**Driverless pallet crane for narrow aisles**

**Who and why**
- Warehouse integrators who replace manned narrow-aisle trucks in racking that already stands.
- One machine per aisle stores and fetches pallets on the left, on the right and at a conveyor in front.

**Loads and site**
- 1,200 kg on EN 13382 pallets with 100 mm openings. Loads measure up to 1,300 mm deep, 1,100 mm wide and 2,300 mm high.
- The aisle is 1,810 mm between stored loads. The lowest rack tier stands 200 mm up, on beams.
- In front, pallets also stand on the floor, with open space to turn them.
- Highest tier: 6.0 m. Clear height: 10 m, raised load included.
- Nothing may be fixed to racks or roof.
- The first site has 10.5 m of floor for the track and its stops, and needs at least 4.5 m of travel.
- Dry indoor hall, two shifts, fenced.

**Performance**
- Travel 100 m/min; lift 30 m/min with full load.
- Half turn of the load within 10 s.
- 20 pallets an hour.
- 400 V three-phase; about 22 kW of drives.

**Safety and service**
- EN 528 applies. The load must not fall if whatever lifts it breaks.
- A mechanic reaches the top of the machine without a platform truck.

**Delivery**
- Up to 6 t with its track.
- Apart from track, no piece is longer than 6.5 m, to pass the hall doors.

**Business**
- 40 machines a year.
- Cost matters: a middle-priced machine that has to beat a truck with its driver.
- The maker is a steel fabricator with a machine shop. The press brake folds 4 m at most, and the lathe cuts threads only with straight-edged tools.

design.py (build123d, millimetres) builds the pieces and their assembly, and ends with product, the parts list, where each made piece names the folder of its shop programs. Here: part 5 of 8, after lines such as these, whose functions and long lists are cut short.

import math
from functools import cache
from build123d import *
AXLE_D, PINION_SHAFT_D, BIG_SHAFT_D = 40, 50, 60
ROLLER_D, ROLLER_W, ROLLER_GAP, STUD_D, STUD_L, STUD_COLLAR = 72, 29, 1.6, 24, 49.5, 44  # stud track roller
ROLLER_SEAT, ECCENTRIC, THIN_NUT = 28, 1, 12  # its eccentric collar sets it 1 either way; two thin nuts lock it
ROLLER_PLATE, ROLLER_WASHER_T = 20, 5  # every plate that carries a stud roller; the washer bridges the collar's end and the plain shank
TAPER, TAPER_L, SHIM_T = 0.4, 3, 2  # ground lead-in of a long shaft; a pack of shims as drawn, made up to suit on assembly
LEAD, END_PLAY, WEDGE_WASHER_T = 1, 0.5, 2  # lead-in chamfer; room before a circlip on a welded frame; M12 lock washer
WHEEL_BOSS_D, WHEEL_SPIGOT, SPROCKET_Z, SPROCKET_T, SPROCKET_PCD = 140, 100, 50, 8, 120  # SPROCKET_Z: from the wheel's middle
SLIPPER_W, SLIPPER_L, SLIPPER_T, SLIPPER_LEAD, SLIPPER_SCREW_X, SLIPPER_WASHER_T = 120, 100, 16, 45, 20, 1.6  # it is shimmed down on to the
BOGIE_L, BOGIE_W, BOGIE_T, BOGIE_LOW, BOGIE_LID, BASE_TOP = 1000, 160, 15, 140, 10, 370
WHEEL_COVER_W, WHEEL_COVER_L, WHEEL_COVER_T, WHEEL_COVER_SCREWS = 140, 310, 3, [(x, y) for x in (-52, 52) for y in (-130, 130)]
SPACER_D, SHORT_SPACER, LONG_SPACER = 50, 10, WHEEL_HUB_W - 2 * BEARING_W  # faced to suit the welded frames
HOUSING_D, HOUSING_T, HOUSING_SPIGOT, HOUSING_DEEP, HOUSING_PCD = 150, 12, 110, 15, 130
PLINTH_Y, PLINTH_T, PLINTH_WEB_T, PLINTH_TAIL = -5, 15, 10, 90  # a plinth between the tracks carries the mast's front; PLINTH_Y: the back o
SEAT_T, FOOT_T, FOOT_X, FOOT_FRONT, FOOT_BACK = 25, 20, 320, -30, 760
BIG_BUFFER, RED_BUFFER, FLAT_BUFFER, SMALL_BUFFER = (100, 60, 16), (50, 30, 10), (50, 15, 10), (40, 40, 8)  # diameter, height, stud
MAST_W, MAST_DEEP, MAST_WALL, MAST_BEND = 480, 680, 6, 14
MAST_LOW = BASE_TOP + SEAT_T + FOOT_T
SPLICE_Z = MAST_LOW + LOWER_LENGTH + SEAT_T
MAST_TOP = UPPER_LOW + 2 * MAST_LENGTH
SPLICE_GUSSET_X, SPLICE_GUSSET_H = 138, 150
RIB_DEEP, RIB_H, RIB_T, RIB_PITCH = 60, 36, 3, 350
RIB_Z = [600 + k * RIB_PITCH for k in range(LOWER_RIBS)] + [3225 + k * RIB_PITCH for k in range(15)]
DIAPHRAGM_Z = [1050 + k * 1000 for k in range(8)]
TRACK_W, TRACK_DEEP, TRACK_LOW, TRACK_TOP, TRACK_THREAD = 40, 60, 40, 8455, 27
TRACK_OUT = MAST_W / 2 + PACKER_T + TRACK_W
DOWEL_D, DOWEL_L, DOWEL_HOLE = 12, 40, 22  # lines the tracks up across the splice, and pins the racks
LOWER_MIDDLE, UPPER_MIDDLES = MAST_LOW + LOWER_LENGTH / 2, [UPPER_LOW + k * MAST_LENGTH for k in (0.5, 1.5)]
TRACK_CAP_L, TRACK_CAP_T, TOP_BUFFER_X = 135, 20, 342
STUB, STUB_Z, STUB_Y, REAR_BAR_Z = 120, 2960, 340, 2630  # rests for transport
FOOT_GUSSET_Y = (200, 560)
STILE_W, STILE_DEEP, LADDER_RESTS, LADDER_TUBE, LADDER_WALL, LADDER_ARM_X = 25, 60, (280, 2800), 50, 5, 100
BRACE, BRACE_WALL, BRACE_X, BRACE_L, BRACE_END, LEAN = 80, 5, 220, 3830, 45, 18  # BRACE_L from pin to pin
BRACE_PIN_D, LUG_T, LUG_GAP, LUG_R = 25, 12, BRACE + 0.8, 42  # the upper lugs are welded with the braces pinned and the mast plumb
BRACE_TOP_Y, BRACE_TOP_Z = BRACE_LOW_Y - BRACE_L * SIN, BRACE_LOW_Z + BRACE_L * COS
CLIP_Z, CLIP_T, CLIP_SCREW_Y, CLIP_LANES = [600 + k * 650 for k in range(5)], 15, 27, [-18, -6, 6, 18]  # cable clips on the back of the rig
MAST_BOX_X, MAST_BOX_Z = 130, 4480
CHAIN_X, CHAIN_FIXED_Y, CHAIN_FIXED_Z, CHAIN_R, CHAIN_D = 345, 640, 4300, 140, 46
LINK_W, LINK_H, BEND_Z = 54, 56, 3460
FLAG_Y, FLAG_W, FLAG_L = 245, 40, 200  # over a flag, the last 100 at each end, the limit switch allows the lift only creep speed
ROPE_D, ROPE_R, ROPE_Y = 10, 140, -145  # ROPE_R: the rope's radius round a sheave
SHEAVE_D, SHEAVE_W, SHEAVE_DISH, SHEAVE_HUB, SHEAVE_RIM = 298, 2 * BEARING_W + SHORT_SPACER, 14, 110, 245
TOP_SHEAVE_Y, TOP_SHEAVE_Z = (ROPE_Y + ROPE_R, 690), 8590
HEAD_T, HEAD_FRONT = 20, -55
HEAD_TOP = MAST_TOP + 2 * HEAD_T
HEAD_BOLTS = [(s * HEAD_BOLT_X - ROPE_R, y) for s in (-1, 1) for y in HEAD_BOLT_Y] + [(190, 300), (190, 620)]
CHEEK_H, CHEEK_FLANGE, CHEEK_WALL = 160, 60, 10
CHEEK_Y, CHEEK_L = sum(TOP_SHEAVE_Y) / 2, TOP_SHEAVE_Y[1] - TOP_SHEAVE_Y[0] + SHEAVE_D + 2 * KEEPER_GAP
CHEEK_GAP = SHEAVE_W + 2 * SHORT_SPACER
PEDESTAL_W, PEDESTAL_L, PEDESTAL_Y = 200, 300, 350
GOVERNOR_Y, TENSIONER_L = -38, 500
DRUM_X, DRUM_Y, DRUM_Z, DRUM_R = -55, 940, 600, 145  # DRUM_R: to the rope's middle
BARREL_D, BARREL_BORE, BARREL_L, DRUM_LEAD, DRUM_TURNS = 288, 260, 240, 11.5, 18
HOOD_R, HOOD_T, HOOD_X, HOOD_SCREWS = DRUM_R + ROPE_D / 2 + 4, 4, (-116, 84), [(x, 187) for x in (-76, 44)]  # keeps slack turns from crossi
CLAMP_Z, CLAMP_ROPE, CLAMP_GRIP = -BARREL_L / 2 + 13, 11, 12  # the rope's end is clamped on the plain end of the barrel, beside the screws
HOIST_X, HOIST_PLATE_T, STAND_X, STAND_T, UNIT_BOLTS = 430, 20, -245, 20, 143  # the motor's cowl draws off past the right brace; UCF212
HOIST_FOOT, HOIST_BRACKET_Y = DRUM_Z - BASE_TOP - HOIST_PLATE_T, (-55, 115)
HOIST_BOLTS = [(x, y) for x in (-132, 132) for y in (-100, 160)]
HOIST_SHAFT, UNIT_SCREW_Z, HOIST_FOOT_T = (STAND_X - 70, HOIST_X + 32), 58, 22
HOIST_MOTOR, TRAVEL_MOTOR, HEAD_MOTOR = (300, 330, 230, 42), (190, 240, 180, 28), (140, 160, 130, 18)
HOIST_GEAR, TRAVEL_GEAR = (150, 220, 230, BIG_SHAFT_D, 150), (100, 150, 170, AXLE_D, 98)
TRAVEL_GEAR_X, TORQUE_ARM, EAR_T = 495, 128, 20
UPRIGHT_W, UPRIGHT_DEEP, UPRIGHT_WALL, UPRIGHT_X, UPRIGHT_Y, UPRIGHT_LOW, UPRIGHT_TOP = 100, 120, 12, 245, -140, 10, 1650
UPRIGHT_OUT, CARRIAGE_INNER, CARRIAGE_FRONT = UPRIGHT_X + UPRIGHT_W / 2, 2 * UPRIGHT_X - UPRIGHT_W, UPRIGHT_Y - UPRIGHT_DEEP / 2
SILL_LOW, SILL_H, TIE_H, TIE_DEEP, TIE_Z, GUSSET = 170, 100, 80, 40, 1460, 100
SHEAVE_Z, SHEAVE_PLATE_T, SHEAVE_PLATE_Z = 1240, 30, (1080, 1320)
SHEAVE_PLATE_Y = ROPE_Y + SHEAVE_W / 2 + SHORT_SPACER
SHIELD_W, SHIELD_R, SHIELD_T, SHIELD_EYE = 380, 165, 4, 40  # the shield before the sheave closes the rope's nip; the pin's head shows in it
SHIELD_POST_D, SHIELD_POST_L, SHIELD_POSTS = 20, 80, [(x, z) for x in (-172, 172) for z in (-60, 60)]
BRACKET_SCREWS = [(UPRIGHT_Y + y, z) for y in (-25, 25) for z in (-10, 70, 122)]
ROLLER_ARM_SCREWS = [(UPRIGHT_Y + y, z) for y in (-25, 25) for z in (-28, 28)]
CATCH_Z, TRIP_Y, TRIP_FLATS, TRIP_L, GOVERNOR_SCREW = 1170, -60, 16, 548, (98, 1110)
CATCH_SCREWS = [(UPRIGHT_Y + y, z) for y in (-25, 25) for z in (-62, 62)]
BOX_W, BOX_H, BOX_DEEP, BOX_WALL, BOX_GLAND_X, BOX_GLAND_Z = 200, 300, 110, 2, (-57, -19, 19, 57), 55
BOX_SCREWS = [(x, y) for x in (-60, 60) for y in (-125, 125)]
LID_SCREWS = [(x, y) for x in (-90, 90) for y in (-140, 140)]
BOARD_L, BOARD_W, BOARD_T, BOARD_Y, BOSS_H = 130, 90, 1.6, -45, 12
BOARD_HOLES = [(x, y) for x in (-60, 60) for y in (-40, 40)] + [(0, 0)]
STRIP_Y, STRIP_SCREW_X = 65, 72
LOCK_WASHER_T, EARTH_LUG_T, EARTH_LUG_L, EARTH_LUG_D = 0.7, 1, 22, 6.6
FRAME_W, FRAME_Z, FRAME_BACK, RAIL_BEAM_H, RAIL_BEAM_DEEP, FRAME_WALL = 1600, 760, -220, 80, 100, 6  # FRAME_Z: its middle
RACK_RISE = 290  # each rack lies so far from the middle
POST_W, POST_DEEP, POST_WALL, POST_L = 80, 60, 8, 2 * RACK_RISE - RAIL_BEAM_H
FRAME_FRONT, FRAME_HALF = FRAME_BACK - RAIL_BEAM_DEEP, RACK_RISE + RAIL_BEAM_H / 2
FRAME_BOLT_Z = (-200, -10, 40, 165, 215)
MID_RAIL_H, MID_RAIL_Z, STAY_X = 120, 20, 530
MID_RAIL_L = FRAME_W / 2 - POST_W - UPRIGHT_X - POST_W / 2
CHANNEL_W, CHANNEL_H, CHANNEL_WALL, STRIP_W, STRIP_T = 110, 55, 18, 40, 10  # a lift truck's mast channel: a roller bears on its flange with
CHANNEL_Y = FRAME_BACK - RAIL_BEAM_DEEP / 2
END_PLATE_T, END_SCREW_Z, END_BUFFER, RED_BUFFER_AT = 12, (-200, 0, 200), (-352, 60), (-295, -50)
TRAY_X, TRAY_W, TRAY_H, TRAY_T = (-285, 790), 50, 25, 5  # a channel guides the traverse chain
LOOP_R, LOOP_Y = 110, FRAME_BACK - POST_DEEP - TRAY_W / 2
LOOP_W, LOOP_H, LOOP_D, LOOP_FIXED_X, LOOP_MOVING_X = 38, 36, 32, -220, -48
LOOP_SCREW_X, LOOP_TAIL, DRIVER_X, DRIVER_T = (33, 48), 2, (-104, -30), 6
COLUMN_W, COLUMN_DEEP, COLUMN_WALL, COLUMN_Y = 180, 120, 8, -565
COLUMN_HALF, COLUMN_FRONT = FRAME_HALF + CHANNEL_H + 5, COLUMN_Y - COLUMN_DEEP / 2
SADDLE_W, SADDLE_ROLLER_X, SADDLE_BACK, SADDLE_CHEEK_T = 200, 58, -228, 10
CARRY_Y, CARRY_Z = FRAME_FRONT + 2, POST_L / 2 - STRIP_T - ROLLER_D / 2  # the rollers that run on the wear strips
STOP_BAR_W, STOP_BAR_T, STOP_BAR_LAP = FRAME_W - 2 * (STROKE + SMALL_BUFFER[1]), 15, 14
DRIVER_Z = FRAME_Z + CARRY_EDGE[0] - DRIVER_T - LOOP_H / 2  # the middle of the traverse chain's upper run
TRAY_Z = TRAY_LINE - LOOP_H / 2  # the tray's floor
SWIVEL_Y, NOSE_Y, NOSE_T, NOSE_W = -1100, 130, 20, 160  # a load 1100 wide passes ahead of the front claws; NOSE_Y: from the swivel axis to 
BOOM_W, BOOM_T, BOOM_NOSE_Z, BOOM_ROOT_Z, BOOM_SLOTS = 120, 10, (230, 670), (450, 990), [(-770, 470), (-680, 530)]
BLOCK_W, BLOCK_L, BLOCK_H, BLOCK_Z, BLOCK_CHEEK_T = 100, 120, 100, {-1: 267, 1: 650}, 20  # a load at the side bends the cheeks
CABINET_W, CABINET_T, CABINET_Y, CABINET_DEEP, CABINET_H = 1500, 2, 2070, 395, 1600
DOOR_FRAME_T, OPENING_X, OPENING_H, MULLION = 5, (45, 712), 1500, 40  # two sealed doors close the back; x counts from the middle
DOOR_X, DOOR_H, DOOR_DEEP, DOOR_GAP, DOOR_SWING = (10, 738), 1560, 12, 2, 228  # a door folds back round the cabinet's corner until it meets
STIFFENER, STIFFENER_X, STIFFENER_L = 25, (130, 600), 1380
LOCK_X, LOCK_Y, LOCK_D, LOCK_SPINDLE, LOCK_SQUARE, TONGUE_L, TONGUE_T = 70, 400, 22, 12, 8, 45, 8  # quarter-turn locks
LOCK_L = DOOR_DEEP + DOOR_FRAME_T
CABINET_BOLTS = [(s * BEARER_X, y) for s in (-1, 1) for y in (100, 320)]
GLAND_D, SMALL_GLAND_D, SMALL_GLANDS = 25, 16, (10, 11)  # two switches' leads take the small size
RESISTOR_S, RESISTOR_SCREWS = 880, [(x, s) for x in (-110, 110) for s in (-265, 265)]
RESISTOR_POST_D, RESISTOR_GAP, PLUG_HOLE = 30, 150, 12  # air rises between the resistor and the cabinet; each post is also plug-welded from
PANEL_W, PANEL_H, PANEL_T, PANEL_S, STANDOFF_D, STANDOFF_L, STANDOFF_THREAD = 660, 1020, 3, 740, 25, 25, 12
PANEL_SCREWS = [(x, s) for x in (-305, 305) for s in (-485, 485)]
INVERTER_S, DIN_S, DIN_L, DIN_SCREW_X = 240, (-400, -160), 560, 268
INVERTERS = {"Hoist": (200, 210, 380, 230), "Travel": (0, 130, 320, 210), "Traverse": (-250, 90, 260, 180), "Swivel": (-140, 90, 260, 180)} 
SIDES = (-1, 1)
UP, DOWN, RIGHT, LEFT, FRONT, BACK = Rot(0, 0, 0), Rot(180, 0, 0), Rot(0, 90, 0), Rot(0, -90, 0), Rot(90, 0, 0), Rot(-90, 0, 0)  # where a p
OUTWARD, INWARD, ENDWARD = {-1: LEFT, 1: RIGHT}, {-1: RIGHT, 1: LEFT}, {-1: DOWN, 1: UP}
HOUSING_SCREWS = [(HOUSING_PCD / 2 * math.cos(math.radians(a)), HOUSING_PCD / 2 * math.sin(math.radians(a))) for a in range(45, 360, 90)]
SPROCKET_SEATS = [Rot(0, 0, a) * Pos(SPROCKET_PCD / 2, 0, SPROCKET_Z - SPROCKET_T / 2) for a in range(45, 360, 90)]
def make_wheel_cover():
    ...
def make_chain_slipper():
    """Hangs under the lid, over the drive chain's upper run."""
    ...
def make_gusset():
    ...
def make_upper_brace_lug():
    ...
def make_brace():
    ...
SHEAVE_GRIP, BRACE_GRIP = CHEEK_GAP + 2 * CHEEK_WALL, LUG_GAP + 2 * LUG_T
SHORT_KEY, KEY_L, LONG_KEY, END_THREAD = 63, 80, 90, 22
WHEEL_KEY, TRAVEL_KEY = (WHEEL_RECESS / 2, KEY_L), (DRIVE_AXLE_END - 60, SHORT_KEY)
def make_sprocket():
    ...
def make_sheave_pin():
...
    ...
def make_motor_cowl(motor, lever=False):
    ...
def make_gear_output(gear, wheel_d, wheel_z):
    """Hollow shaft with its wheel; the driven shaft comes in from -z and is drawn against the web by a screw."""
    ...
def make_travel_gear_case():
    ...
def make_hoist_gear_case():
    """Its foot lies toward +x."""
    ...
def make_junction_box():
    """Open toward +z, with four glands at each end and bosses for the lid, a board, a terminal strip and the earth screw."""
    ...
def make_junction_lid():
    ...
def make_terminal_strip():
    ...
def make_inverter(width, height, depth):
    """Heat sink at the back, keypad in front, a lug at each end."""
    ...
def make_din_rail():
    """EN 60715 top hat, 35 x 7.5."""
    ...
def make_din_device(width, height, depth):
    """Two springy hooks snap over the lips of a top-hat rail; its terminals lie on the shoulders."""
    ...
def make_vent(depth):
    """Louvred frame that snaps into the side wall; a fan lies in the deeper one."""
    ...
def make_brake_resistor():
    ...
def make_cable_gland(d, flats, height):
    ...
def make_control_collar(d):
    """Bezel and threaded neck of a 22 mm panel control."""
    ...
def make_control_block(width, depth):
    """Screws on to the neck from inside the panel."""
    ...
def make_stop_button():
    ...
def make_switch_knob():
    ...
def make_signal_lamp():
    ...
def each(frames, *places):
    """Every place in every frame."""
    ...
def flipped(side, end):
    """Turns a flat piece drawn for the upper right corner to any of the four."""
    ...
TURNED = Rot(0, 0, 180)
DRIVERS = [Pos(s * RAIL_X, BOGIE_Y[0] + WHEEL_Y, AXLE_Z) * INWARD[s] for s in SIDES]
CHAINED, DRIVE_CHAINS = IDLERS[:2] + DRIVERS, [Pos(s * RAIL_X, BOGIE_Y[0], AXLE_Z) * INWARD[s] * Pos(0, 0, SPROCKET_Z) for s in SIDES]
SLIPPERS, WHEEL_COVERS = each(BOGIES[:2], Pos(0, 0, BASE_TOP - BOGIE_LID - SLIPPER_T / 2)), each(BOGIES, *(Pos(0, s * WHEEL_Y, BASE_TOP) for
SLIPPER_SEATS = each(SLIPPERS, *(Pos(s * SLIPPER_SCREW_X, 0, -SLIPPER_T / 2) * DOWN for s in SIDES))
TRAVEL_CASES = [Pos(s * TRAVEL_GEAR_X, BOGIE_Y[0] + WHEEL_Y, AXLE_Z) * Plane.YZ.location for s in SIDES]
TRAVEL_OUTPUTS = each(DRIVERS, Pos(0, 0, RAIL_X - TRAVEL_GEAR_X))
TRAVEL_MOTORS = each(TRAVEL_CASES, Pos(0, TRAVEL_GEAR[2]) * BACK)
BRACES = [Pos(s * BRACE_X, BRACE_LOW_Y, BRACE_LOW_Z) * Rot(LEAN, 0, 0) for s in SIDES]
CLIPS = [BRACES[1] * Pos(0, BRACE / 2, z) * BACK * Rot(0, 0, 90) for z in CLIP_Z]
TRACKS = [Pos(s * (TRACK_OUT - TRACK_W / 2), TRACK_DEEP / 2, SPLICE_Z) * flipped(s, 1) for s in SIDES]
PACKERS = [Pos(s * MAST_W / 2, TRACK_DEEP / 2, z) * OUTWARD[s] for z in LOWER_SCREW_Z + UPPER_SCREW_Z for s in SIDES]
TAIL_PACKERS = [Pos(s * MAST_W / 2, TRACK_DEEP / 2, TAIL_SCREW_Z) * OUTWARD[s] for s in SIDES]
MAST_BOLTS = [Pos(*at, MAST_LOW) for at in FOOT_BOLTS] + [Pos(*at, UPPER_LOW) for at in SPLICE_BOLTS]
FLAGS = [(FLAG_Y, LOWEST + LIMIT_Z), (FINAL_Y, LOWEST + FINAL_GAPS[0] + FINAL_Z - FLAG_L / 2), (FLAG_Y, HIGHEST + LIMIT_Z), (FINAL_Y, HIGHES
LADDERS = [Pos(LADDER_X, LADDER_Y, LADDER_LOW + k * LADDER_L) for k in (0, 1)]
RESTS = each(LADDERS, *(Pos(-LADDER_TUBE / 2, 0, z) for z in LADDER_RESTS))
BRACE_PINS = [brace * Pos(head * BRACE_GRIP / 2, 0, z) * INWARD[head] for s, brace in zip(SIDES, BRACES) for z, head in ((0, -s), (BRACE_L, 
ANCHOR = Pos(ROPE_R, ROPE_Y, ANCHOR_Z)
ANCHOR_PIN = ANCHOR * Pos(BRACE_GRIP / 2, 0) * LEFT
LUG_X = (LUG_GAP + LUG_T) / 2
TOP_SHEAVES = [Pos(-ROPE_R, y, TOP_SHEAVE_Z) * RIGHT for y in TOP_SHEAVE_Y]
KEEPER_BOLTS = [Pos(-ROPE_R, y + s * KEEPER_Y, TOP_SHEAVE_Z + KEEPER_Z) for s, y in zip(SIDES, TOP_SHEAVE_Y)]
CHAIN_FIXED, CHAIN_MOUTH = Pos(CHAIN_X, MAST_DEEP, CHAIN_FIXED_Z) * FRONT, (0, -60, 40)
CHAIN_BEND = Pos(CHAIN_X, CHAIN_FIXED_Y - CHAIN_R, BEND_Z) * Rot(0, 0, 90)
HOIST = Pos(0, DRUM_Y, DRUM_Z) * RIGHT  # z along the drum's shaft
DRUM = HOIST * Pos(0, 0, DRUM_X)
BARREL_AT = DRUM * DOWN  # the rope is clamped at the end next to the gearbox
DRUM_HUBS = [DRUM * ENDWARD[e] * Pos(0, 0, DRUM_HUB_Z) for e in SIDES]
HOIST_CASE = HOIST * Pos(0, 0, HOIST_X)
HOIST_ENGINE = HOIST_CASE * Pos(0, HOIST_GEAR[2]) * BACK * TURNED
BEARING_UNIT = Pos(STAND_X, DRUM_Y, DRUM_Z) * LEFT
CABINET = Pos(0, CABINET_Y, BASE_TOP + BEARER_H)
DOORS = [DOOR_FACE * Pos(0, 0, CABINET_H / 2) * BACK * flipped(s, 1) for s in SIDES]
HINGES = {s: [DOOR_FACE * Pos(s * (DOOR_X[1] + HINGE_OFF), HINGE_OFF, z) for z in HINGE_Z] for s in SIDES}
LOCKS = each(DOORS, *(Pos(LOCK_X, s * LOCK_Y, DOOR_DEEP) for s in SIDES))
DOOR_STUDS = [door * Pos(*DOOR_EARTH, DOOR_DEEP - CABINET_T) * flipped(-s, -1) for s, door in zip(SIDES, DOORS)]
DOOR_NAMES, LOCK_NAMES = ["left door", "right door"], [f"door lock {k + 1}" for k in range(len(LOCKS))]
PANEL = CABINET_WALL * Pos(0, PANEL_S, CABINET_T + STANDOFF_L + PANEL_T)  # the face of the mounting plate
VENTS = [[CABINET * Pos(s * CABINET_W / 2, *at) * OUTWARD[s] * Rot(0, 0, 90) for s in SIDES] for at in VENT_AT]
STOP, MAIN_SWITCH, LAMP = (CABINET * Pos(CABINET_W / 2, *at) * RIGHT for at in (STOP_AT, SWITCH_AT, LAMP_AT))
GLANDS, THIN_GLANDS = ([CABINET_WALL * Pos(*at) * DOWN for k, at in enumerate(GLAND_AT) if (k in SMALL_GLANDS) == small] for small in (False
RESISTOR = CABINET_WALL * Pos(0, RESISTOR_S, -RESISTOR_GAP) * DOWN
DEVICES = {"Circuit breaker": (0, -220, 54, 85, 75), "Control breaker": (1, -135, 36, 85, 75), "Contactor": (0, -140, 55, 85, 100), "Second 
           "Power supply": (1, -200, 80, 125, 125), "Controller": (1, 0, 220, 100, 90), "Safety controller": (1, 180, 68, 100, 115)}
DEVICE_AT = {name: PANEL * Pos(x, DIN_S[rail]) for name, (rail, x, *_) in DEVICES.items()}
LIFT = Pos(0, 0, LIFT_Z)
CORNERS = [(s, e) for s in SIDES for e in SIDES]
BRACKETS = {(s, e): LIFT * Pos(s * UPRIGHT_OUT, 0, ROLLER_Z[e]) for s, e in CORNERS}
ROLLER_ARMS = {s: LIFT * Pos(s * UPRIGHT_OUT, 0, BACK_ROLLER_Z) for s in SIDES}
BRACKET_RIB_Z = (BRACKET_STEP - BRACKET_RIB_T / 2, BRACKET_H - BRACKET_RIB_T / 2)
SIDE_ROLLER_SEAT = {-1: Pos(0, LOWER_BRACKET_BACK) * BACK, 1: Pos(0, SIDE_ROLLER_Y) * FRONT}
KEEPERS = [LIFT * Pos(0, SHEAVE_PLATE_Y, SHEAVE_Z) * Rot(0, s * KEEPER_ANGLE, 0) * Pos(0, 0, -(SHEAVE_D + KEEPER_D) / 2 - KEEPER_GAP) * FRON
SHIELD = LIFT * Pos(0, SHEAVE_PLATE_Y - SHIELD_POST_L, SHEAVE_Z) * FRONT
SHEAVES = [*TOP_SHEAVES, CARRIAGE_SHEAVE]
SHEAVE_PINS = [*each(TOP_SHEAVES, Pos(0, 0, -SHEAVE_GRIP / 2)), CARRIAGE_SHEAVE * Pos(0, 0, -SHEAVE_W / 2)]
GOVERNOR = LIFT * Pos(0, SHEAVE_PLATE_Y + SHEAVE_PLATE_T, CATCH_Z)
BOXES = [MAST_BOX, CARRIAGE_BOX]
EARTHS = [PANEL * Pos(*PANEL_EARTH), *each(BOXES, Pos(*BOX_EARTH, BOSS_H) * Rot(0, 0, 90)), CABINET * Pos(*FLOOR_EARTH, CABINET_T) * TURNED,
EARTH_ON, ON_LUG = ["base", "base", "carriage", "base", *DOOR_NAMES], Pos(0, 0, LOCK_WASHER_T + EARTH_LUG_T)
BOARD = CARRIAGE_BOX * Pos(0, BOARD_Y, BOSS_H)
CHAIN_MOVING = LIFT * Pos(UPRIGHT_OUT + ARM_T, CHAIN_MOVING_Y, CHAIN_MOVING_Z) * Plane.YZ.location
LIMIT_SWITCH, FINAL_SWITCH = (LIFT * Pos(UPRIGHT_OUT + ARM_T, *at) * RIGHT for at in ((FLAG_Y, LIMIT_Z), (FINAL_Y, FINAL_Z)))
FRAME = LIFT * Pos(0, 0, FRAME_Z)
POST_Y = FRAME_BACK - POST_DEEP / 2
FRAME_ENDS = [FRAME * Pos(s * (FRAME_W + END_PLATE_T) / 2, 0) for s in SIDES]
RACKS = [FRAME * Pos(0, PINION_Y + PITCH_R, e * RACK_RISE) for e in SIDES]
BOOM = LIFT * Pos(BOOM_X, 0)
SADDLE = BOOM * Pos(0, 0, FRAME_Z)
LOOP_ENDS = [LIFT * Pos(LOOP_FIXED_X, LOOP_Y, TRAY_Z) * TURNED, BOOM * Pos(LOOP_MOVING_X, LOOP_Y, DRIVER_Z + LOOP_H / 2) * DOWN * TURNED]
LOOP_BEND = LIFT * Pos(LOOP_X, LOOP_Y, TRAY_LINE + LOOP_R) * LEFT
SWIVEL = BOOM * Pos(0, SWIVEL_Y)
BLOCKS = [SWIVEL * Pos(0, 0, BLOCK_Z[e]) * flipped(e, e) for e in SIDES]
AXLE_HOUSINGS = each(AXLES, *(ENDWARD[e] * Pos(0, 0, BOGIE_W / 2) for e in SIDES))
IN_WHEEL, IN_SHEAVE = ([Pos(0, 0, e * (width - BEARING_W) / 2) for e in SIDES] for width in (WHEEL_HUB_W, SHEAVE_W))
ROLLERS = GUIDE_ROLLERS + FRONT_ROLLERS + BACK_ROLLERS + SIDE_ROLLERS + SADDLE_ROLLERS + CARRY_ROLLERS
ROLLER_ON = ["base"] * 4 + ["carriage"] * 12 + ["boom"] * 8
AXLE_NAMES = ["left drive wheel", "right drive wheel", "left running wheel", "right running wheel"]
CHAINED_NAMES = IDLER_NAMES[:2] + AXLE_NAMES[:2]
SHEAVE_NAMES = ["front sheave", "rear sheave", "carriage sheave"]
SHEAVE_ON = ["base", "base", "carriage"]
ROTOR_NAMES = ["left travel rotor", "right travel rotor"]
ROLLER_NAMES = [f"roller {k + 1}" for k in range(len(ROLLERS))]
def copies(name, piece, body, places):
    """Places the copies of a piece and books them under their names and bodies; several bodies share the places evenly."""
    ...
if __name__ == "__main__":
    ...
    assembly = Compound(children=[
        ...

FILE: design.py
        *copies("Housing screw", make_cap_screw(10, 25), "base", each(AXLE_HOUSINGS, *(Pos(*at, HOUSING_T) for at in HOUSING_SCREWS))),  # Housing screw
        *copies("Sprocket", make_sprocket(), CHAINED_NAMES, each(CHAINED, Pos(0, 0, SPROCKET_Z))),  # Sprocket
        *copies("Sprocket screw", make_cap_screw(8, 20), CHAINED_NAMES, each(each(CHAINED, *SPROCKET_SEATS), Pos(0, 0, SPROCKET_T))),  # Sprocket screw
        *copies("Drive chain", make_drive_chain(), "base", DRIVE_CHAINS),  # Drive chain
        *copies("Chain slipper", make_chain_slipper(), "base", SLIPPERS),  # Chain slipper
        *copies("Slipper washer", make_washer(6.4, 18, SLIPPER_WASHER_T), "base", SLIPPER_SEATS),  # Slipper washer
        *copies("Slipper screw", make_cap_screw(6, 25), "base", each(SLIPPER_SEATS, Pos(0, 0, SLIPPER_WASHER_T))),  # Slipper screw
        *copies("Wheel cover", make_wheel_cover(), "base", WHEEL_COVERS),  # Wheel cover
        *copies("Wheel cover screw", make_button_screw(10), "base", each(WHEEL_COVERS, *(Pos(*at, WHEEL_COVER_T) for at in WHEEL_COVER_SCREWS))),  # Wheel cover screw
        # stud rollers: four on the bogies, twelve on the carriage, eight on the saddle
        *copies("Roller stud", make_roller_stud(), ROLLER_ON, ROLLERS),  # Roller stud
        *copies("Roller ring", make_roller_ring(), ROLLER_NAMES, ROLLERS),  # Roller ring
        *copies("Roller washer", make_roller_washer(), ROLLER_ON, each(ROLLERS, Pos(-ECCENTRIC, 0, -ROLLER_PLATE) * DOWN)),  # Roller washer
        *copies("Roller nut", make_nut(STUD_D, 36, THIN_NUT), ROLLER_ON, each(ROLLERS, *(Pos(0, 0, -ROLLER_PLATE - ROLLER_WASHER_T - k * THIN_NUT) * DOWN for k in (0, 1)))),  # Roller nut
        # travel drives
        *copies("Travel gear case", make_travel_gear_case(), "base", TRAVEL_CASES),  # Travel gear case

        *copies("Travel gear output", make_gear_output(TRAVEL_GEAR, 176, (20, 45)), AXLE_NAMES[:2], TRAVEL_OUTPUTS),  # Travel gear output
        *copies("Travel motor stator", make_motor_stator(TRAVEL_MOTOR), "base", TRAVEL_MOTORS),  # Travel motor stator
        *copies("Travel motor rotor", make_motor_rotor(TRAVEL_MOTOR, 115, 38, 35), ROTOR_NAMES, TRAVEL_MOTORS),  # Travel motor rotor
        *copies("Travel brake", make_motor_brake(TRAVEL_MOTOR), "base", TRAVEL_MOTORS),  # Travel brake
        *copies("Travel encoder", make_motor_encoder(TRAVEL_MOTOR), "base", TRAVEL_MOTORS),  # Travel encoder
        *copies("Travel motor cowl", make_motor_cowl(TRAVEL_MOTOR), "base", TRAVEL_MOTORS),  # Travel motor cowl
        *copies("Travel key", make_key(AXLE_D, SHORT_KEY), AXLE_NAMES[:2], each(DRIVERS, Pos(0, 0, TRAVEL_KEY[0]))),  # Travel key
        *copies("Torque bolt", make_hex_bolt(16, 40), "base", [case * Pos(-TORQUE_ARM, 0, -s * EAR_T / 2) * ENDWARD[-s] for s, case in zip(SIDES, TRAVEL_CASES)]),  # Torque bolt
        # mast
        *copies("Mast foot", make_mast_foot(), "base", [Pos(0, 0, BASE_TOP + SEAT_T)]),  # Mast foot
        *copies("Lower mast shell", make_lower_mast_shell(), "base", [Pos(0, 0, LOWER_MIDDLE) * flipped(s, s) for s in SIDES]),  # Lower mast shell
        *copies("Lower mast front", make_lower_mast_front(), "base", [Pos(0, RIB_DEEP, LOWER_MIDDLE)]),  # Lower mast front
        *copies("Splice seat", make_splice_seat(), "base", [Pos(0, 0, SPLICE_Z - SEAT_T)]),  # Splice seat
        *copies("Splice gusset", make_splice_gusset(), "base", [Pos(s * SPLICE_GUSSET_X, 0, z) * flipped(e, e) for e, z in ((1, MAST_LOW), (-1, SPLICE_Z - SEAT_T)) for s in SIDES]),  # Splice gusset
        *copies("Splice flange", make_splice_flange(), "base", [Pos(0, 0, SPLICE_Z)]),  # Splice flange
        *copies("Mast shell", make_mast_shell(), "base", [Pos(0, 0, z) * flipped(s, s) for z in UPPER_MIDDLES for s in SIDES]),  # Mast shell
        *copies("Diaphragm", make_diaphragm(), "base", [Pos(0, 0, z) for z in DIAPHRAGM_Z]),  # Diaphragm
        *copies("Mast front", make_mast_front(), "base", [Pos(0, RIB_DEEP, z) for z in UPPER_MIDDLES]),  # Mast front
        *copies("Rib", make_rib(), "base", [Pos(0, 0, z) for z in RIB_Z]),  # Rib
        *copies("Lift track", make_lift_track(), "base", TRACKS),  # Lift track
        *copies("Lower lift track", make_lower_lift_track(), "base", TRACKS),  # Lower lift track
        *copies("Track dowel", make_dowel(), "base", each(TRACKS, Pos(0, 0, -DOWEL_L / 2))),  # Track dowel
        *copies("Track packer", make_track_packer(), "base", PACKERS + TAIL_PACKERS),  # Track packer
        *copies("Track screw", make_hex_bolt(16, 40), "base", each(PACKERS, Pos(0, 0, -MAST_WALL) * DOWN) + each(TAIL_PACKERS, Pos(0, 0, -PLINTH_WEB_T) * DOWN)),  # Track screw
        *copies("Track cap", make_track_cap(), "base", [Pos(s * MAST_W / 2, TRACK_DEEP / 2, TRACK_TOP) * flipped(s, 1) for s in SIDES]),  # Track cap
        *copies("Foot gusset", make_foot_gusset(), "base", [Pos(s * MAST_W / 2, y, MAST_LOW) * flipped(s, 1) for s in SIDES for y in FOOT_GUSSET_Y]),  # Foot gusset
        *copies("Mast cap", make_mast_cap(), "base", [Pos(0, 0, MAST_TOP)]),  # Mast cap
        *copies("Transport bar", make_transport_bar(), "base", [Pos(0, RIB_DEEP / 2, STUB_Z), Pos(0, MAST_DEEP + RIB_DEEP / 2, REAR_BAR_Z)]),  # Transport bar
        *copies("Transport stub", make_transport_stub(), "base", [Pos(s * (TRACK_OUT + MAST_W / 2) / 2, STUB_Y, STUB_Z) for s in SIDES]),  # Transport stub
        *copies("Brace seat", make_brace_seat(), "base", [Pos(0, MAST_DEEP, BRACE_TOP_Z)]),  # Brace seat
        *copies("Upper brace lug", make_upper_brace_lug(), "base", [Pos(s * BRACE_X + k * LUG_X, BRACE_TOP_Y, BRACE_TOP_Z) * BACK for s, k in CORNERS]),  # Upper brace lug
        *copies("Box pad", make_box_pad(), "base", [Pos(MAST_BOX_X, MAST_DEEP, MAST_BOX_Z)]),  # Box pad
        *copies("Limit flag", make_limit_flag(), "base", [Pos((MAST_W + FLAG_W) / 2, *at) for at in FLAGS]),  # Limit flag
        *copies("Ladder arm", make_ladder_arm(), "base", [Pos(LADDER_ARM_X, MAST_DEEP + LADDER_TUBE / 2, rest.position.Z) for rest in RESTS]),  # Ladder arm
        *copies("Ladder rest", make_ladder_rest(), "base", RESTS),  # Ladder rest
        *copies("Ladder", make_ladder(), "base", LADDERS),  # Ladder
        *copies("Ladder screw", make_cap_screw(8, 70), "base", each(each(RESTS, *REST_SEATS), Pos(0, 0, STILE_DEEP))),  # Ladder screw
        *copies("Foot washer", make_washer(21, 37, 3), "base", MAST_BOLTS),  # Foot washer
        *copies("Foot bolt", make_hex_bolt(20, 45), "base", each(MAST_BOLTS, Pos(0, 0, 3))),  # Foot bolt
        *copies("Brace", make_brace(), "base", each(BRACES, Pos(0, 0, BRACE_L / 2))),  # Brace
        *copies("Cable clip", make_cable_clip(), "base", CLIPS),  # Cable clip
        *copies("Clip screw", make_cap_screw(4, 20), "base", each(CLIPS, *(Pos(0, s * CLIP_SCREW_Y, CLIP_T) for s in SIDES))),  # Clip screw
        *copies("Brace pin", make_brace_pin(), "base", [*BRACE_PINS, ANCHOR_PIN]),  # Brace pin
        *copies("Small circlip", make_circlip(BRACE_PIN_D), "base", each([*BRACE_PINS, ANCHOR_PIN], Pos(0, 0, BRACE_GRIP + END_PLAY))),  # Small circlip
        *copies("Top buffer", make_buffer(*RED_BUFFER, END_PLATE_T), "base", [Pos(s * TOP_BUFFER_X, TRACK_DEEP / 2, TRACK_TOP) * DOWN for s in SIDES]),  # Top buffer
        *copies("Rope tensioner", make_rope_tensioner(), "base", [Pos(0, GOVERNOR_Y, MAST_LOW)]),  # Rope tensioner
        # mast head
        *copies("Head plate", make_head_plate(), "base", [Pos(0, 0, MAST_TOP + HEAD_T)]),  # Head plate
        *copies("Head pedestal", make_head_pedestal(), "base", [Pos(-ROPE_R, PEDESTAL_Y, HEAD_TOP)]),  # Head pedestal
        *copies("Head cheek", make_head_cheek(), "base", [Pos(s * CHEEK_GAP / 2 - ROPE_R, CHEEK_Y, TOP_SHEAVE_Z) * OUTWARD[s] * Rot(0, 0, 90) for s in SIDES]),  # Head cheek
        *copies("Head end", make_head_end(), "base", [Pos(-ROPE_R, CHEEK_Y + s * CHEEK_L / 2, TOP_SHEAVE_Z) * way for s, way in zip(SIDES, (FRONT, BACK))]),  # Head end
        *copies("Keeper lug", make_keeper_lug(), "base", each(KEEPER_BOLTS, *(Pos(s * (CHEEK_GAP + CHEEK_WALL) / 2, 0) for s in SIDES))),  # Keeper lug
        *copies("Keeper bolt", make_cap_screw(12, 110), "base", each(KEEPER_BOLTS, Pos(-SHEAVE_GRIP / 2, 0) * LEFT)),  # Keeper bolt
        *copies("Keeper nut", make_lock_nut(), "base", each(KEEPER_BOLTS, Pos(SHEAVE_GRIP / 2, 0) * RIGHT)),  # Keeper nut
        *copies("Anchor lug", make_anchor_lug(), "base", [Pos(ROPE_R + s * LUG_X, 0, HEAD_TOP) for s in SIDES]),  # Anchor lug
        *copies("Head screw", make_cap_screw(16, 40), "base", [Pos(*at, HEAD_TOP) for at in HEAD_BOLTS]),  # Head screw
        *copies("Rope anchor", make_rope_anchor(), "rope anchor", [ANCHOR]),  # Rope anchor
        *copies("Rope terminal", make_rope_terminal(), "base", [Pos(0, GOVERNOR_Y, MAST_TOP + HEAD_T) * DOWN]),  # Rope terminal
        *copies("Sheave", make_sheave(), SHEAVE_NAMES, SHEAVES),  # Sheave
        *copies("Sheave pin", make_sheave_pin(), SHEAVE_ON, SHEAVE_PINS),  # Sheave pin
        *copies("Bearing outer ring", make_bearing_outer_ring(), SHEAVE_NAMES, each(SHEAVES, *IN_SHEAVE)),  # Bearing outer ring
        *copies("Bearing inner ring", make_bearing_inner_ring(), SHEAVE_ON, each(SHEAVES, *IN_SHEAVE)),  # Bearing inner ring
        *copies("Short spacer", make_short_spacer(), SHEAVE_ON, each(SHEAVES, UP, Pos(0, 0, (SHEAVE_W + SHORT_SPACER) / 2))),  # Short spacer
        *copies("Short spacer", make_short_spacer(), "base", each(TOP_SHEAVES, Pos(0, 0, -(SHEAVE_W + SHORT_SPACER) / 2))),  # Short spacer
        *copies("Circlip", make_circlip(AXLE_D), SHEAVE_ON, each(SHEAVE_PINS, Pos(0, 0, SHEAVE_GRIP + END_PLAY))),  # Circlip
        # hoist
        *copies("Drum barrel", make_drum_barrel(), "drum", [BARREL_AT]),  # Drum barrel
        *copies("Drum disc", make_drum_disc(), "drum", [DRUM * ENDWARD[e] * Pos(0, 0, BARREL_L / 2) for e in SIDES]),  # Drum disc
        *copies("Drum hub", make_drum_hub(), "drum", DRUM_HUBS),  # Drum hub
        *copies("Drum set screw", make_set_screw(12, 20), "drum", each(DRUM_HUBS, DRUM_SCREW * Pos(0, 0, BIG_SHAFT_D / 2 + 20))),  # Drum set screw
        *copies("Drum shaft", make_drum_shaft(), "drum", [HOIST]),  # Drum shaft
        *copies("Drum key", make_key(BIG_SHAFT_D, LONG_KEY), "drum", [HOIST * Pos(0, 0, z) for z, _ in HOIST_KEYS]),  # Drum key
        *copies("Rope clamp", make_rope_clamp(), "drum", [BARREL_AT * Pos(0, 0, CLAMP_Z)]),  # Rope clamp
        *copies("Clamp screw", make_cap_screw(10, 25), "drum", [BARREL_AT * Pos(0, 0, CLAMP_Z) * seat * Pos(0, 0, BARREL_D / 2 + CLAMP_GRIP) for seat in CLAMP_SEATS]),  # Clamp screw
        *copies("Bearing unit housing", make_bearing_unit_housing(), "base", [BEARING_UNIT]),  # Bearing unit housing
        *copies("Bearing unit ring", make_bearing_unit_ring(), "drum", [BEARING_UNIT]),  # Bearing unit ring
        *copies("Grub screw", make_set_screw(10, 10), "drum", [BEARING_UNIT * seat * Pos(0, 0, BIG_SHAFT_D / 2 + 10) for seat in GRUB_SEATS]),  # Grub screw
        *copies("Bearing unit screw", make_cap_screw(16, 40), "base", [BEARING_UNIT * Pos(s * UNIT_BOLTS / 2, e * UNIT_BOLTS / 2, 20) for s, e in CORNERS]),  # Bearing unit screw
        *copies("Hoist gear case", make_hoist_gear_case(), "base", [HOIST_CASE]),  # Hoist gear case
        *copies("Hoist gear output", make_gear_output(HOIST_GEAR, 276, (25, 65)), "drum", [HOIST_CASE]),  # Hoist gear output
        *copies("Hoist motor stator", make_motor_stator(HOIST_MOTOR), "base", [HOIST_ENGINE]),  # Hoist motor stator
        *copies("Hoist motor rotor", make_motor_rotor(HOIST_MOTOR, 145, 48, 50), "hoist rotor", [HOIST_ENGINE]),  # Hoist motor rotor
        *copies("Hoist brake", make_motor_brake(HOIST_MOTOR), "base", [HOIST_ENGINE]),  # Hoist brake
        *copies("Hoist encoder", make_motor_encoder(HOIST_MOTOR), "base", [HOIST_ENGINE]),  # Hoist encoder
        *copies("Hoist motor cowl", make_motor_cowl(HOIST_MOTOR, True), "base", [HOIST_ENGINE]),  # Hoist motor cowl
        *copies("Hoist screw", make_cap_screw(16, 40), "base", [HOIST_CASE * Pos(HOIST_FOOT - HOIST_FOOT_T, y, x) * LEFT for x, y in HOIST_BOLTS]),  # Hoist screw
        *copies("Drum hood", make_drum_hood(), "base", [Pos(DRUM_X, DRUM_Y, DRUM_Z)]),  # Drum hood
        *copies("Hood screw", make_cap_screw(8, 16), "base", [Pos(DRUM_X + x, DRUM_Y + y, BASE_TOP + HOIST_PLATE_T + HOOD_T) for x, y in HOOD_SCREWS]),  # Hood screw
        # cabinet
        *copies("Cabinet shell", make_cabinet_shell(), "base", [CABINET]),  # Cabinet shell
        *copies("Cabinet left side", make_cabinet_left_side(), "base", [CABINET * Pos((CABINET_T - CABINET_W) / 2, 0)]),  # Cabinet left side
        *copies("Cabinet right side", make_cabinet_right_side(), "base", [CABINET * Pos((CABINET_W - CABINET_T) / 2, 0)]),  # Cabinet right side
        *copies("Door frame", make_door_frame(), "base", DOORS[1:]),  # Door frame
        *copies("Mullion", make_mullion(), "base", [DOORS[1] * Pos(0, 0, -DOOR_FRAME_T - MULLION / 2)]),  # Mullion
        *copies("Cabinet door", make_cabinet_door(), DOOR_NAMES, DOORS),  # Cabinet door
        *copies("Door stiffener", make_door_stiffener(), DOOR_NAMES, each(DOORS, *(Pos(x, 0, DOOR_DEEP - CABINET_T - STIFFENER / 2) for x in STIFFENER_X))),  # Door stiffener
        *copies("Door seal", make_door_seal(), DOOR_NAMES, each(DOORS, Pos(0, 0, DOOR_DEEP - CABINET_T))),  # Door seal
        *copies("Frame knuckle", make_frame_knuckle(), "base", [place * Rot(0, 0, -90) for s in SIDES for place in HINGES[s]]),  # Frame knuckle
        *copies("Door knuckle", make_door_knuckle(), DOOR_NAMES, [place * flipped(-s, 1) for s in SIDES for place in HINGES[s]]),  # Door knuckle
        *copies("Hinge pin", make_hinge_pin(), "base", [place for s in SIDES for place in HINGES[s]]),  # Hinge pin
        *copies("Door lock", make_door_lock(), DOOR_NAMES, LOCKS),  # Door lock
        *copies("Door lock nut", make_nut(LOCK_D, 27, 6), DOOR_NAMES, each(LOCKS, Pos(0, 0, -CABINET_T) * DOWN)),  # Door lock nut
        *copies("Lock knob", make_lock_knob(), LOCK_NAMES, LOCKS),  # Lock knob
        *copies("Lock tongue", make_lock_tongue(), LOCK_NAMES, each(LOCKS, Pos(0, 0, -LOCK_L))),  # Lock tongue
        *copies("Tongue screw", make_button_screw(10), LOCK_NAMES, each(LOCKS, Pos(0, 0, -LOCK_L - TONGUE_T) * DOWN)),  # Tongue screw
        *copies("Cabinet screw", make_cap_screw(8, 12), "base", [CABINET * Pos(*at, CABINET_T) for at in CABINET_BOLTS]),  # Cabinet screw
        *copies("Standoff", make_standoff(), "base", [PANEL * Pos(*at, -PANEL_T - STANDOFF_L) for at in PANEL_SCREWS]),  # Standoff
        *copies("Mounting plate", make_mounting_plate(), "base", [PANEL * Pos(0, 0, -PANEL_T)]),  # Mounting plate
        *copies("Mounting screw", make_cap_screw(8, 12), "base", [PANEL * Pos(*at) for at in PANEL_SCREWS]),  # Mounting screw
        *copies("Hoist inverter", make_inverter(*INVERTERS["Hoist"][1:]), "base", [PANEL * Pos(INVERTERS["Hoist"][0], INVERTER_S)]),  # Hoist inverter
        *copies("Travel inverter", make_inverter(*INVERTERS["Travel"][1:]), "base", [PANEL * Pos(INVERTERS["Travel"][0], INVERTER_S)]),  # Travel inverter
        *copies("Head inverter", make_inverter(*INVERTERS["Swivel"][1:]), "base", [PANEL * Pos(INVERTERS[axis][0], INVERTER_S) for axis in ("Traverse", "Swivel")]),  # Head inverter
        *copies("DIN rail", make_din_rail(), "base", [PANEL * Pos(0, y) for y in DIN_S]),  # DIN rail
        *copies("Clinch nut", make_clinch_nut(), "base", [PANEL * Pos(*at, -PANEL_T) * DOWN for at in PANEL_NUTS]),  # Clinch nut
        *copies("Panel screw", make_button_screw(10), "base", [PANEL * Pos(*at, 3) for at in INVERTER_SCREWS] + [PANEL * Pos(*at, 1) for at in DIN_SCREWS]),  # Panel screw
        *copies("Circuit breaker", make_din_device(*DEVICES["Circuit breaker"][2:]), "base", [DEVICE_AT["Circuit breaker"]]),  # Circuit breaker
        *copies("Control breaker", make_din_device(*DEVICES["Control breaker"][2:]), "base", [DEVICE_AT["Control breaker"]]),  # Control breaker
        *copies("Contactor", make_din_device(*DEVICES["Contactor"][2:]), "base", [DEVICE_AT["Contactor"], DEVICE_AT["Second contactor"]]),  # Contactor
        *copies("Terminal row", make_din_device(*DEVICES["Terminal row"][2:]), "base", [DEVICE_AT["Terminal row"]]),  # Terminal row
        *copies("Power supply", make_din_device(*DEVICES["Power supply"][2:]), "base", [DEVICE_AT["Power supply"]]),  # Power supply
        *copies("Controller", make_din_device(*DEVICES["Controller"][2:]), "base", [DEVICE_AT["Controller"]]),  # Controller
        *copies("Safety controller", make_din_device(*DEVICES["Safety controller"][2:]), "base", [DEVICE_AT["Safety controller"]]),  # Safety controller
        *copies("Filter fan", make_vent(45), "base", VENTS[0]),  # Filter fan
        *copies("Outlet filter", make_vent(25), "base", VENTS[1]),  # Outlet filter
        *copies("Resistor post", make_resistor_post(), "base", [RESISTOR * Pos(*at, -RESISTOR_GAP) for at in RESISTOR_SCREWS]),  # Resistor post
        *copies("Brake resistor", make_brake_resistor(), "base", [RESISTOR]),  # Brake resistor
        *copies("Resistor screw", make_button_screw(10), "base", [RESISTOR * Pos(*at, 2) for at in RESISTOR_SCREWS]),  # Resistor screw
        *copies("Cable gland", make_cable_gland(GLAND_D, 30, 30), "base", GLANDS),  # Cable gland
        *copies("Gland nut", make_nut(GLAND_D, 32, 6), "base", each(GLANDS, Pos(0, 0, -CABINET_T) * DOWN)),  # Gland nut
        *copies("Small gland", make_cable_gland(SMALL_GLAND_D, 20, 24), "base", THIN_GLANDS),  # Small gland
        *copies("Small gland nut", make_nut(SMALL_GLAND_D, 22, 5), "base", each(THIN_GLANDS, Pos(0, 0, -CABINET_T) * DOWN)),  # Small gland nut
        *copies("Stop collar", make_control_collar(60), "base", [STOP]),  # Stop collar
        *copies("Stop button", make_stop_button(), "stop button", [STOP]),  # Stop button
        *copies("Stop contacts", make_control_block(38, 45), "base", [STOP * Pos(0, 0, -CABINET_T)]),  # Stop contacts
        *copies("Main switch collar", make_control_collar(66), "base", [MAIN_SWITCH]),  # Main switch collar
        *copies("Main switch knob", make_switch_knob(), "main switch", [MAIN_SWITCH]),  # Main switch knob
        *copies("Main switch contacts", make_control_block(58, 55), "base", [MAIN_SWITCH * Pos(0, 0, -CABINET_T)]),  # Main switch contacts
        *copies("Signal lamp", make_signal_lamp(), "base", [LAMP]),  # Signal lamp
        *copies("Lamp nut", make_nut(22, 27, 6), "base", [LAMP * Pos(0, 0, -CABINET_T) * DOWN]),  # Lamp nut
        # junction boxes and cable chains
        *copies("Junction box", make_junction_box(), ["base", "carriage"], BOXES),  # Junction box
        *copies("Junction lid", make_junction_lid(), ["base", "carriage"], each(BOXES, Pos(0, 0, BOX_DEEP))),  # Junction lid
        *copies("Box screw", make_button_screw(10), ["base", "carriage"], each(BOXES, *(Pos(*at, BOX_WALL) for at in BOX_SCREWS))),  # Box screw
        *copies("Lid screw", make_cap_screw(4, 12), ["base", "carriage"], each(BOXES, *(Pos(*at, BOX_DEEP + 4) for at in LID_SCREWS))),  # Lid screw
        *copies("Earth lock washer", make_lock_washer(), EARTH_ON, EARTHS),  # Earth lock washer
        *copies("Earth lug", make_earth_lug(), EARTH_ON, each(EARTHS, Pos(0, 0, LOCK_WASHER_T))),  # Earth lug
        *copies("Earth screw", make_button_screw(10), EARTH_ON, [*each(EARTHS[:4], ON_LUG), *each(DOOR_STUDS, Pos(0, 0, -CABINET_T) * DOWN)]),  # Earth screw
        *copies("Earth nut", make_nut(6, 10, 5.2), DOOR_NAMES, each(DOOR_STUDS, ON_LUG)),  # Earth nut
        *copies("Terminal strip", make_terminal_strip(), ["base", "carriage"], each(BOXES, Pos(0, STRIP_Y, BOSS_H))),  # Terminal strip
        *copies("Strip screw", make_cap_screw(4, 12), ["base", "carriage"], each(BOXES, *(Pos(s * STRIP_SCREW_X, STRIP_Y, BOSS_H + 4) for s in SIDES))),  # Strip screw
        *copies("Sensor board", make_sensor_board(), "carriage", [BOARD]),  # Sensor board
        *copies("Board screw", make_cap_screw(3, 8), "carriage", [BOARD * Pos(*at, BOARD_T) for at in BOARD_HOLES]),  # Board screw
        *copies("Chain end", make_chain_end(), ["base", "carriage"], [CHAIN_FIXED, CHAIN_MOVING]),  # Chain end

        *copies("Chain bend", make_chain_bend(CHAIN_R, LINK_W, LINK_H, 4), "chain loop", [CHAIN_BEND]),  # Chain bend
        *copies("Chain screw", make_cap_screw(8, 16), ["base", "carriage"], each([CHAIN_FIXED, CHAIN_MOVING], Pos(0, 0, 6), Pos(0, 40, 6))),  # Chain screw
        *copies("Loop end", make_loop_end(), ["carriage", "boom"], LOOP_ENDS),  # Loop end
        *copies("Loop bend", make_chain_bend(LOOP_R, LOOP_W, LOOP_H, 3), "traverse loop", [LOOP_BEND]),  # Loop bend
        *copies("Loop screw", make_cap_screw(4, 8), ["carriage", "boom"], each(LOOP_ENDS, *(Pos(x, 0, LOOP_TAIL) for x in LOOP_SCREW_X))),  # Loop screw
        # carriage
        *copies("Upright", make_upright(), "carriage", [LIFT * Pos(s * UPRIGHT_X, UPRIGHT_Y) * flipped(s, 1) for s in SIDES]),  # Upright
        *copies("Upright cap", make_upright_cap(), "carriage", [LIFT * Pos(s * UPRIGHT_X, UPRIGHT_Y, UPRIGHT_TOP) for s in SIDES]),  # Upright cap
        *copies("Carriage sill", make_carriage_sill(), "carriage", [LIFT * Pos(0, UPRIGHT_Y, SILL_LOW + SILL_H / 2)]),  # Carriage sill
        *copies("Apron", make_apron(), "carriage", [LIFT * Pos(0, CARRIAGE_FRONT)]),  # Apron
        *copies("Carriage tie", make_carriage_tie(), "carriage", [LIFT * Pos(0, CARRIAGE_FRONT + TIE_DEEP / 2, TIE_Z)]),  # Carriage tie
        *copies("Carriage gusset", make_gusset(), "carriage", [LIFT * Pos(s * CARRIAGE_INNER / 2, CARRIAGE_FRONT + TIE_DEEP / 2 + 3, TIE_Z + TIE_H / 2) * flipped(-s, 1) for s in SIDES]),  # Carriage gusset
        *copies("Sheave plate", make_sheave_plate(), "carriage", [LIFT * Pos(0, SHEAVE_PLATE_Y, SHEAVE_Z)]),  # Sheave plate
        *copies("Rope keeper", make_rope_keeper(), "carriage", KEEPERS),  # Rope keeper
        *copies("Shield post", make_shield_post(), "carriage", [SHIELD * Pos(*at, -SHIELD_POST_L) for at in SHIELD_POSTS]),  # Shield post
        *copies("Sheave shield", make_sheave_shield(), "carriage", [SHIELD]),  # Sheave shield
        *copies("Shield screw", make_button_screw(10), "carriage", [SHIELD * Pos(*at, SHIELD_T) for at in SHIELD_POSTS]),  # Shield screw
        *copies("Frame pad", make_frame_pad(), "carriage", [FRAME * Pos(s * UPRIGHT_X, CARRIAGE_FRONT) for s in SIDES]),  # Frame pad
        *copies("Chain arm", make_chain_arm(), "carriage", [LIFT * Pos(UPRIGHT_OUT, 0)]),  # Chain arm
        *copies("Roller bracket", make_roller_bracket(), "carriage", [BRACKETS[s, 1] * Pos(s * ROLLER_PLATE / 2, 0) for s in SIDES]),  # Roller bracket
        *copies("Lower roller bracket", make_lower_roller_bracket(), "carriage", [BRACKETS[s, -1] * Pos(s * ROLLER_PLATE / 2, 0) for s in SIDES]),  # Lower roller bracket
        *copies("Roller arm", make_roller_arm(), "carriage", [ROLLER_ARMS[s] * Pos(s * ROLLER_PLATE / 2, 0) for s in SIDES]),  # Roller arm
        *copies("Side roller lug", make_side_roller_lug(), "carriage", [BRACKETS[s, e] * Pos(0, SIDE_ROLLER_SEAT[e].position.Y + e * ROLLER_PLATE / 2) * flipped(s, e) for s, e in CORNERS]),  # Side roller lug
        *copies("Long bracket rib", make_long_bracket_rib(), "carriage", [BRACKETS[s, 1] * Pos(s * ROLLER_PLATE, 0, BRACKET_RIB_Z[0]) * flipped(s, s) for s in SIDES]),  # Long bracket rib
        *copies("Short bracket rib", make_short_bracket_rib(), "carriage", [BRACKETS[s, 1] * Pos(s * ROLLER_PLATE, 0, BRACKET_RIB_Z[1]) * flipped(s, s) for s in SIDES]),  # Short bracket rib
        *copies("Lower bracket rib", make_lower_bracket_rib(), "carriage", [BRACKETS[s, -1] * Pos(s * ROLLER_PLATE, 0, -z) * flipped(s, s) for s in SIDES for z in BRACKET_RIB_Z]),  # Lower bracket rib
        *copies("Bracket screw", make_cap_screw(12, 35), "carriage", [BRACKETS[s, e] * Pos(s * ROLLER_PLATE, y, e * z) * OUTWARD[s] for s, e in CORNERS for y, z in BRACKET_SCREWS]),  # Bracket screw
        *copies("Roller arm screw", make_cap_screw(12, 35), "carriage", [ROLLER_ARMS[s] * Pos(s * ROLLER_PLATE, y, z) * OUTWARD[s] for s in SIDES for y, z in ROLLER_ARM_SCREWS]),  # Roller arm screw
        *copies("Governor", make_governor(), "carriage", [GOVERNOR]),  # Governor
        *copies("Governor screw", make_cap_screw(10, 25), "carriage", [GOVERNOR * Pos(s * GOVERNOR_SCREW[0], 8, GOVERNOR_SCREW[1] - CATCH_Z) * BACK for s in SIDES]),  # Governor screw
        *copies("Trip rod", make_trip_rod(), "carriage", [LIFT * Pos(0, TRIP_Y, CATCH_Z) * RIGHT]),  # Trip rod
        *copies("Left safety catch", make_left_safety_catch(), "carriage", [LIFT * Pos(0, 0, CATCH_Z)]),  # Left safety catch
        *copies("Right safety catch", make_right_safety_catch(), "carriage", [LIFT * Pos(0, 0, CATCH_Z)]),  # Right safety catch
        *copies("Catch screw", make_cap_screw(12, 35), "carriage", [LIFT * Pos(s * (UPRIGHT_OUT + 20), y, CATCH_Z + z) * OUTWARD[s] for s in SIDES for y, z in CATCH_SCREWS]),  # Catch screw
        *copies("Limit switch", make_proximity_switch(30), "carriage", [LIMIT_SWITCH]),  # Limit switch
        *copies("Final limit switch", make_proximity_switch(30), "carriage", [FINAL_SWITCH]),  # Final limit switch
        # traverse frame
        *copies("Rack beam", make_rack_beam(), "carriage", [FRAME * Pos(0, CHANNEL_Y, e * RACK_RISE) for e in SIDES]),  # Rack beam
        *copies("Inner post", make_inner_post(), "carriage", [FRAME * Pos(s * UPRIGHT_X, POST_Y) for s in SIDES]),  # Inner post
        *copies("End post", make_end_post(), "carriage", [FRAME * Pos(s * (FRAME_W - POST_W) / 2, POST_Y) * flipped(s, 1) for s in SIDES]),  # End post
        *copies("Mid rail", make_mid_rail(), "carriage", [FRAME * Pos(s * (UPRIGHT_X + POST_W / 2 + MID_RAIL_L / 2), POST_Y, MID_RAIL_Z) for s in SIDES]),  # Mid rail
        *copies("Upper stay", make_upper_stay(), "carriage", [FRAME * Pos(s * STAY_X, POST_Y, (POST_L - STAY_L[1]) / 2) for s in SIDES]),  # Upper stay
        *copies("Lower stay", make_lower_stay(), "carriage", [FRAME * Pos(s * STAY_X, POST_Y, (STAY_L[-1] - POST_L) / 2) for s in SIDES]),  # Lower stay
        *copies("Roller channel", make_roller_channel(), "carriage", [FRAME * Pos(0, CHANNEL_Y, e * FRAME_HALF) * ENDWARD[e] for e in SIDES]),  # Roller channel
        *copies("Wear strip", make_wear_strip(), "carriage", [FRAME * Pos(0, FRAME_FRONT + STRIP_W / 2, e * (POST_L - STRIP_T) / 2) for e in SIDES]),  # Wear strip
        *copies("Chain tray", make_chain_tray(), "carriage", [LIFT * Pos(0, LOOP_Y, TRAY_Z - TRAY_T)]),  # Chain tray
        *copies("Rack", make_rack(), "carriage", RACKS),  # Rack
        *copies("Rack shim", make_rack_shim(), "carriage", each(each(RACKS, *RACK_SEATS), TURNED)),  # Rack shim
        *copies("Rack screw", make_cap_screw(10, 25), "carriage", each(each(RACKS, *RACK_SEATS), Pos(0, 0, SHIM_T + FRAME_WALL))),  # Rack screw
        *copies("Rack dowel", make_dowel(), "carriage", each(each(RACKS, *RACK_DOWEL_SEATS), Pos(0, 0, -DOWEL_L / 2))),  # Rack dowel
        *copies("Frame screw", make_cap_screw(16, 25), "carriage", [FRAME * Pos(s * UPRIGHT_X, FRAME_BACK - POST_WALL, z) * FRONT for s in SIDES for z in FRAME_BOLT_Z]),  # Frame screw
        *copies("Frame end", make_frame_end(), "carriage", FRAME_ENDS),  # Frame end
        *copies("Frame end screw", make_cap_screw(8, 20), "carriage", [end * Pos(s * END_PLATE_T / 2, POST_Y, z) * OUTWARD[s] for s, end in zip(SIDES, FRAME_ENDS) for z in END_SCREW_Z]),  # Frame end screw
        *copies("Traverse buffer", make_buffer(*SMALL_BUFFER, END_PLATE_T), "carriage", [end * Pos(-s * END_PLATE_T / 2, END_BUFFER[0], e * END_BUFFER[1]) * INWARD[s] for s, end in zip(SIDES, FRAME_ENDS) for e in SIDES]),  # Traverse buffer
        *copies("Side buffer", make_buffer(*FLAT_BUFFER, END_PLATE_T), "carriage", [end * Pos(s * END_PLATE_T / 2, *RED_BUFFER_AT) * OUTWARD[s] for s, end in zip(SIDES, FRAME_ENDS)]),  # Side buffer
        # saddle and boom
        *copies("Column", make_column(), "boom", [SADDLE * Pos(0, COLUMN_Y)]),  # Column
        *copies("Saddle top", make_saddle_top(), "boom", [SADDLE * Pos(0, 0, COLUMN_HALF + ROLLER_PLATE / 2)]),  # Saddle top
        *copies("Saddle bottom", make_saddle_bottom(), "boom", [SADDLE * Pos(0, 0, -COLUMN_HALF - ROLLER_PLATE / 2)]),  # Saddle bottom
        *copies("Carrying plate", make_carrying_plate(), "boom", [SADDLE * Pos(0, CARRY_Y) * flipped(e, e) for e in SIDES]),  # Carrying plate
        *copies("Stop bar", make_stop_bar(), "boom", [SADDLE * Pos(0, CARRY_Y - ROLLER_PLATE - STOP_BAR_T / 2)]),  # Stop bar
        *copies("Saddle cheek", make_saddle_cheek(), "boom", [SADDLE * Pos(s * (COLUMN_W + SADDLE_CHEEK_T) / 2, 0) * flipped(e, e) for s, e in CORNERS]),  # Saddle cheek
        *copies("Chain driver", make_chain_driver(), "boom", [BOOM * Pos(0, 0, DRIVER_Z + LOOP_H / 2)]),  # Chain driver
        *copies("Boom side", make_boom_side(), "boom", [BOOM * Pos(s * (BOOM_W - BOOM_T) / 2, 0) for s in SIDES]),  # Boom side
        *copies("Boom floor", make_boom_floor(), "boom", [BOOM * boom_edge(0)]),  # Boom floor
        *copies("Boom roof", make_boom_roof(), "boom", [BOOM * boom_edge(1)]),  # Boom roof
        *copies("Nose plate", make_nose_plate(), "boom", [SWIVEL * Pos(0, NOSE_Y)]),  # Nose plate
        *copies("Block cheek", make_block_cheek(), "boom", each(BLOCKS, *(Pos(s * ((BLOCK_W + BLOCK_CHEEK_T) / 2 + SHIM_T), 0) for s in SIDES))),  # Block cheek
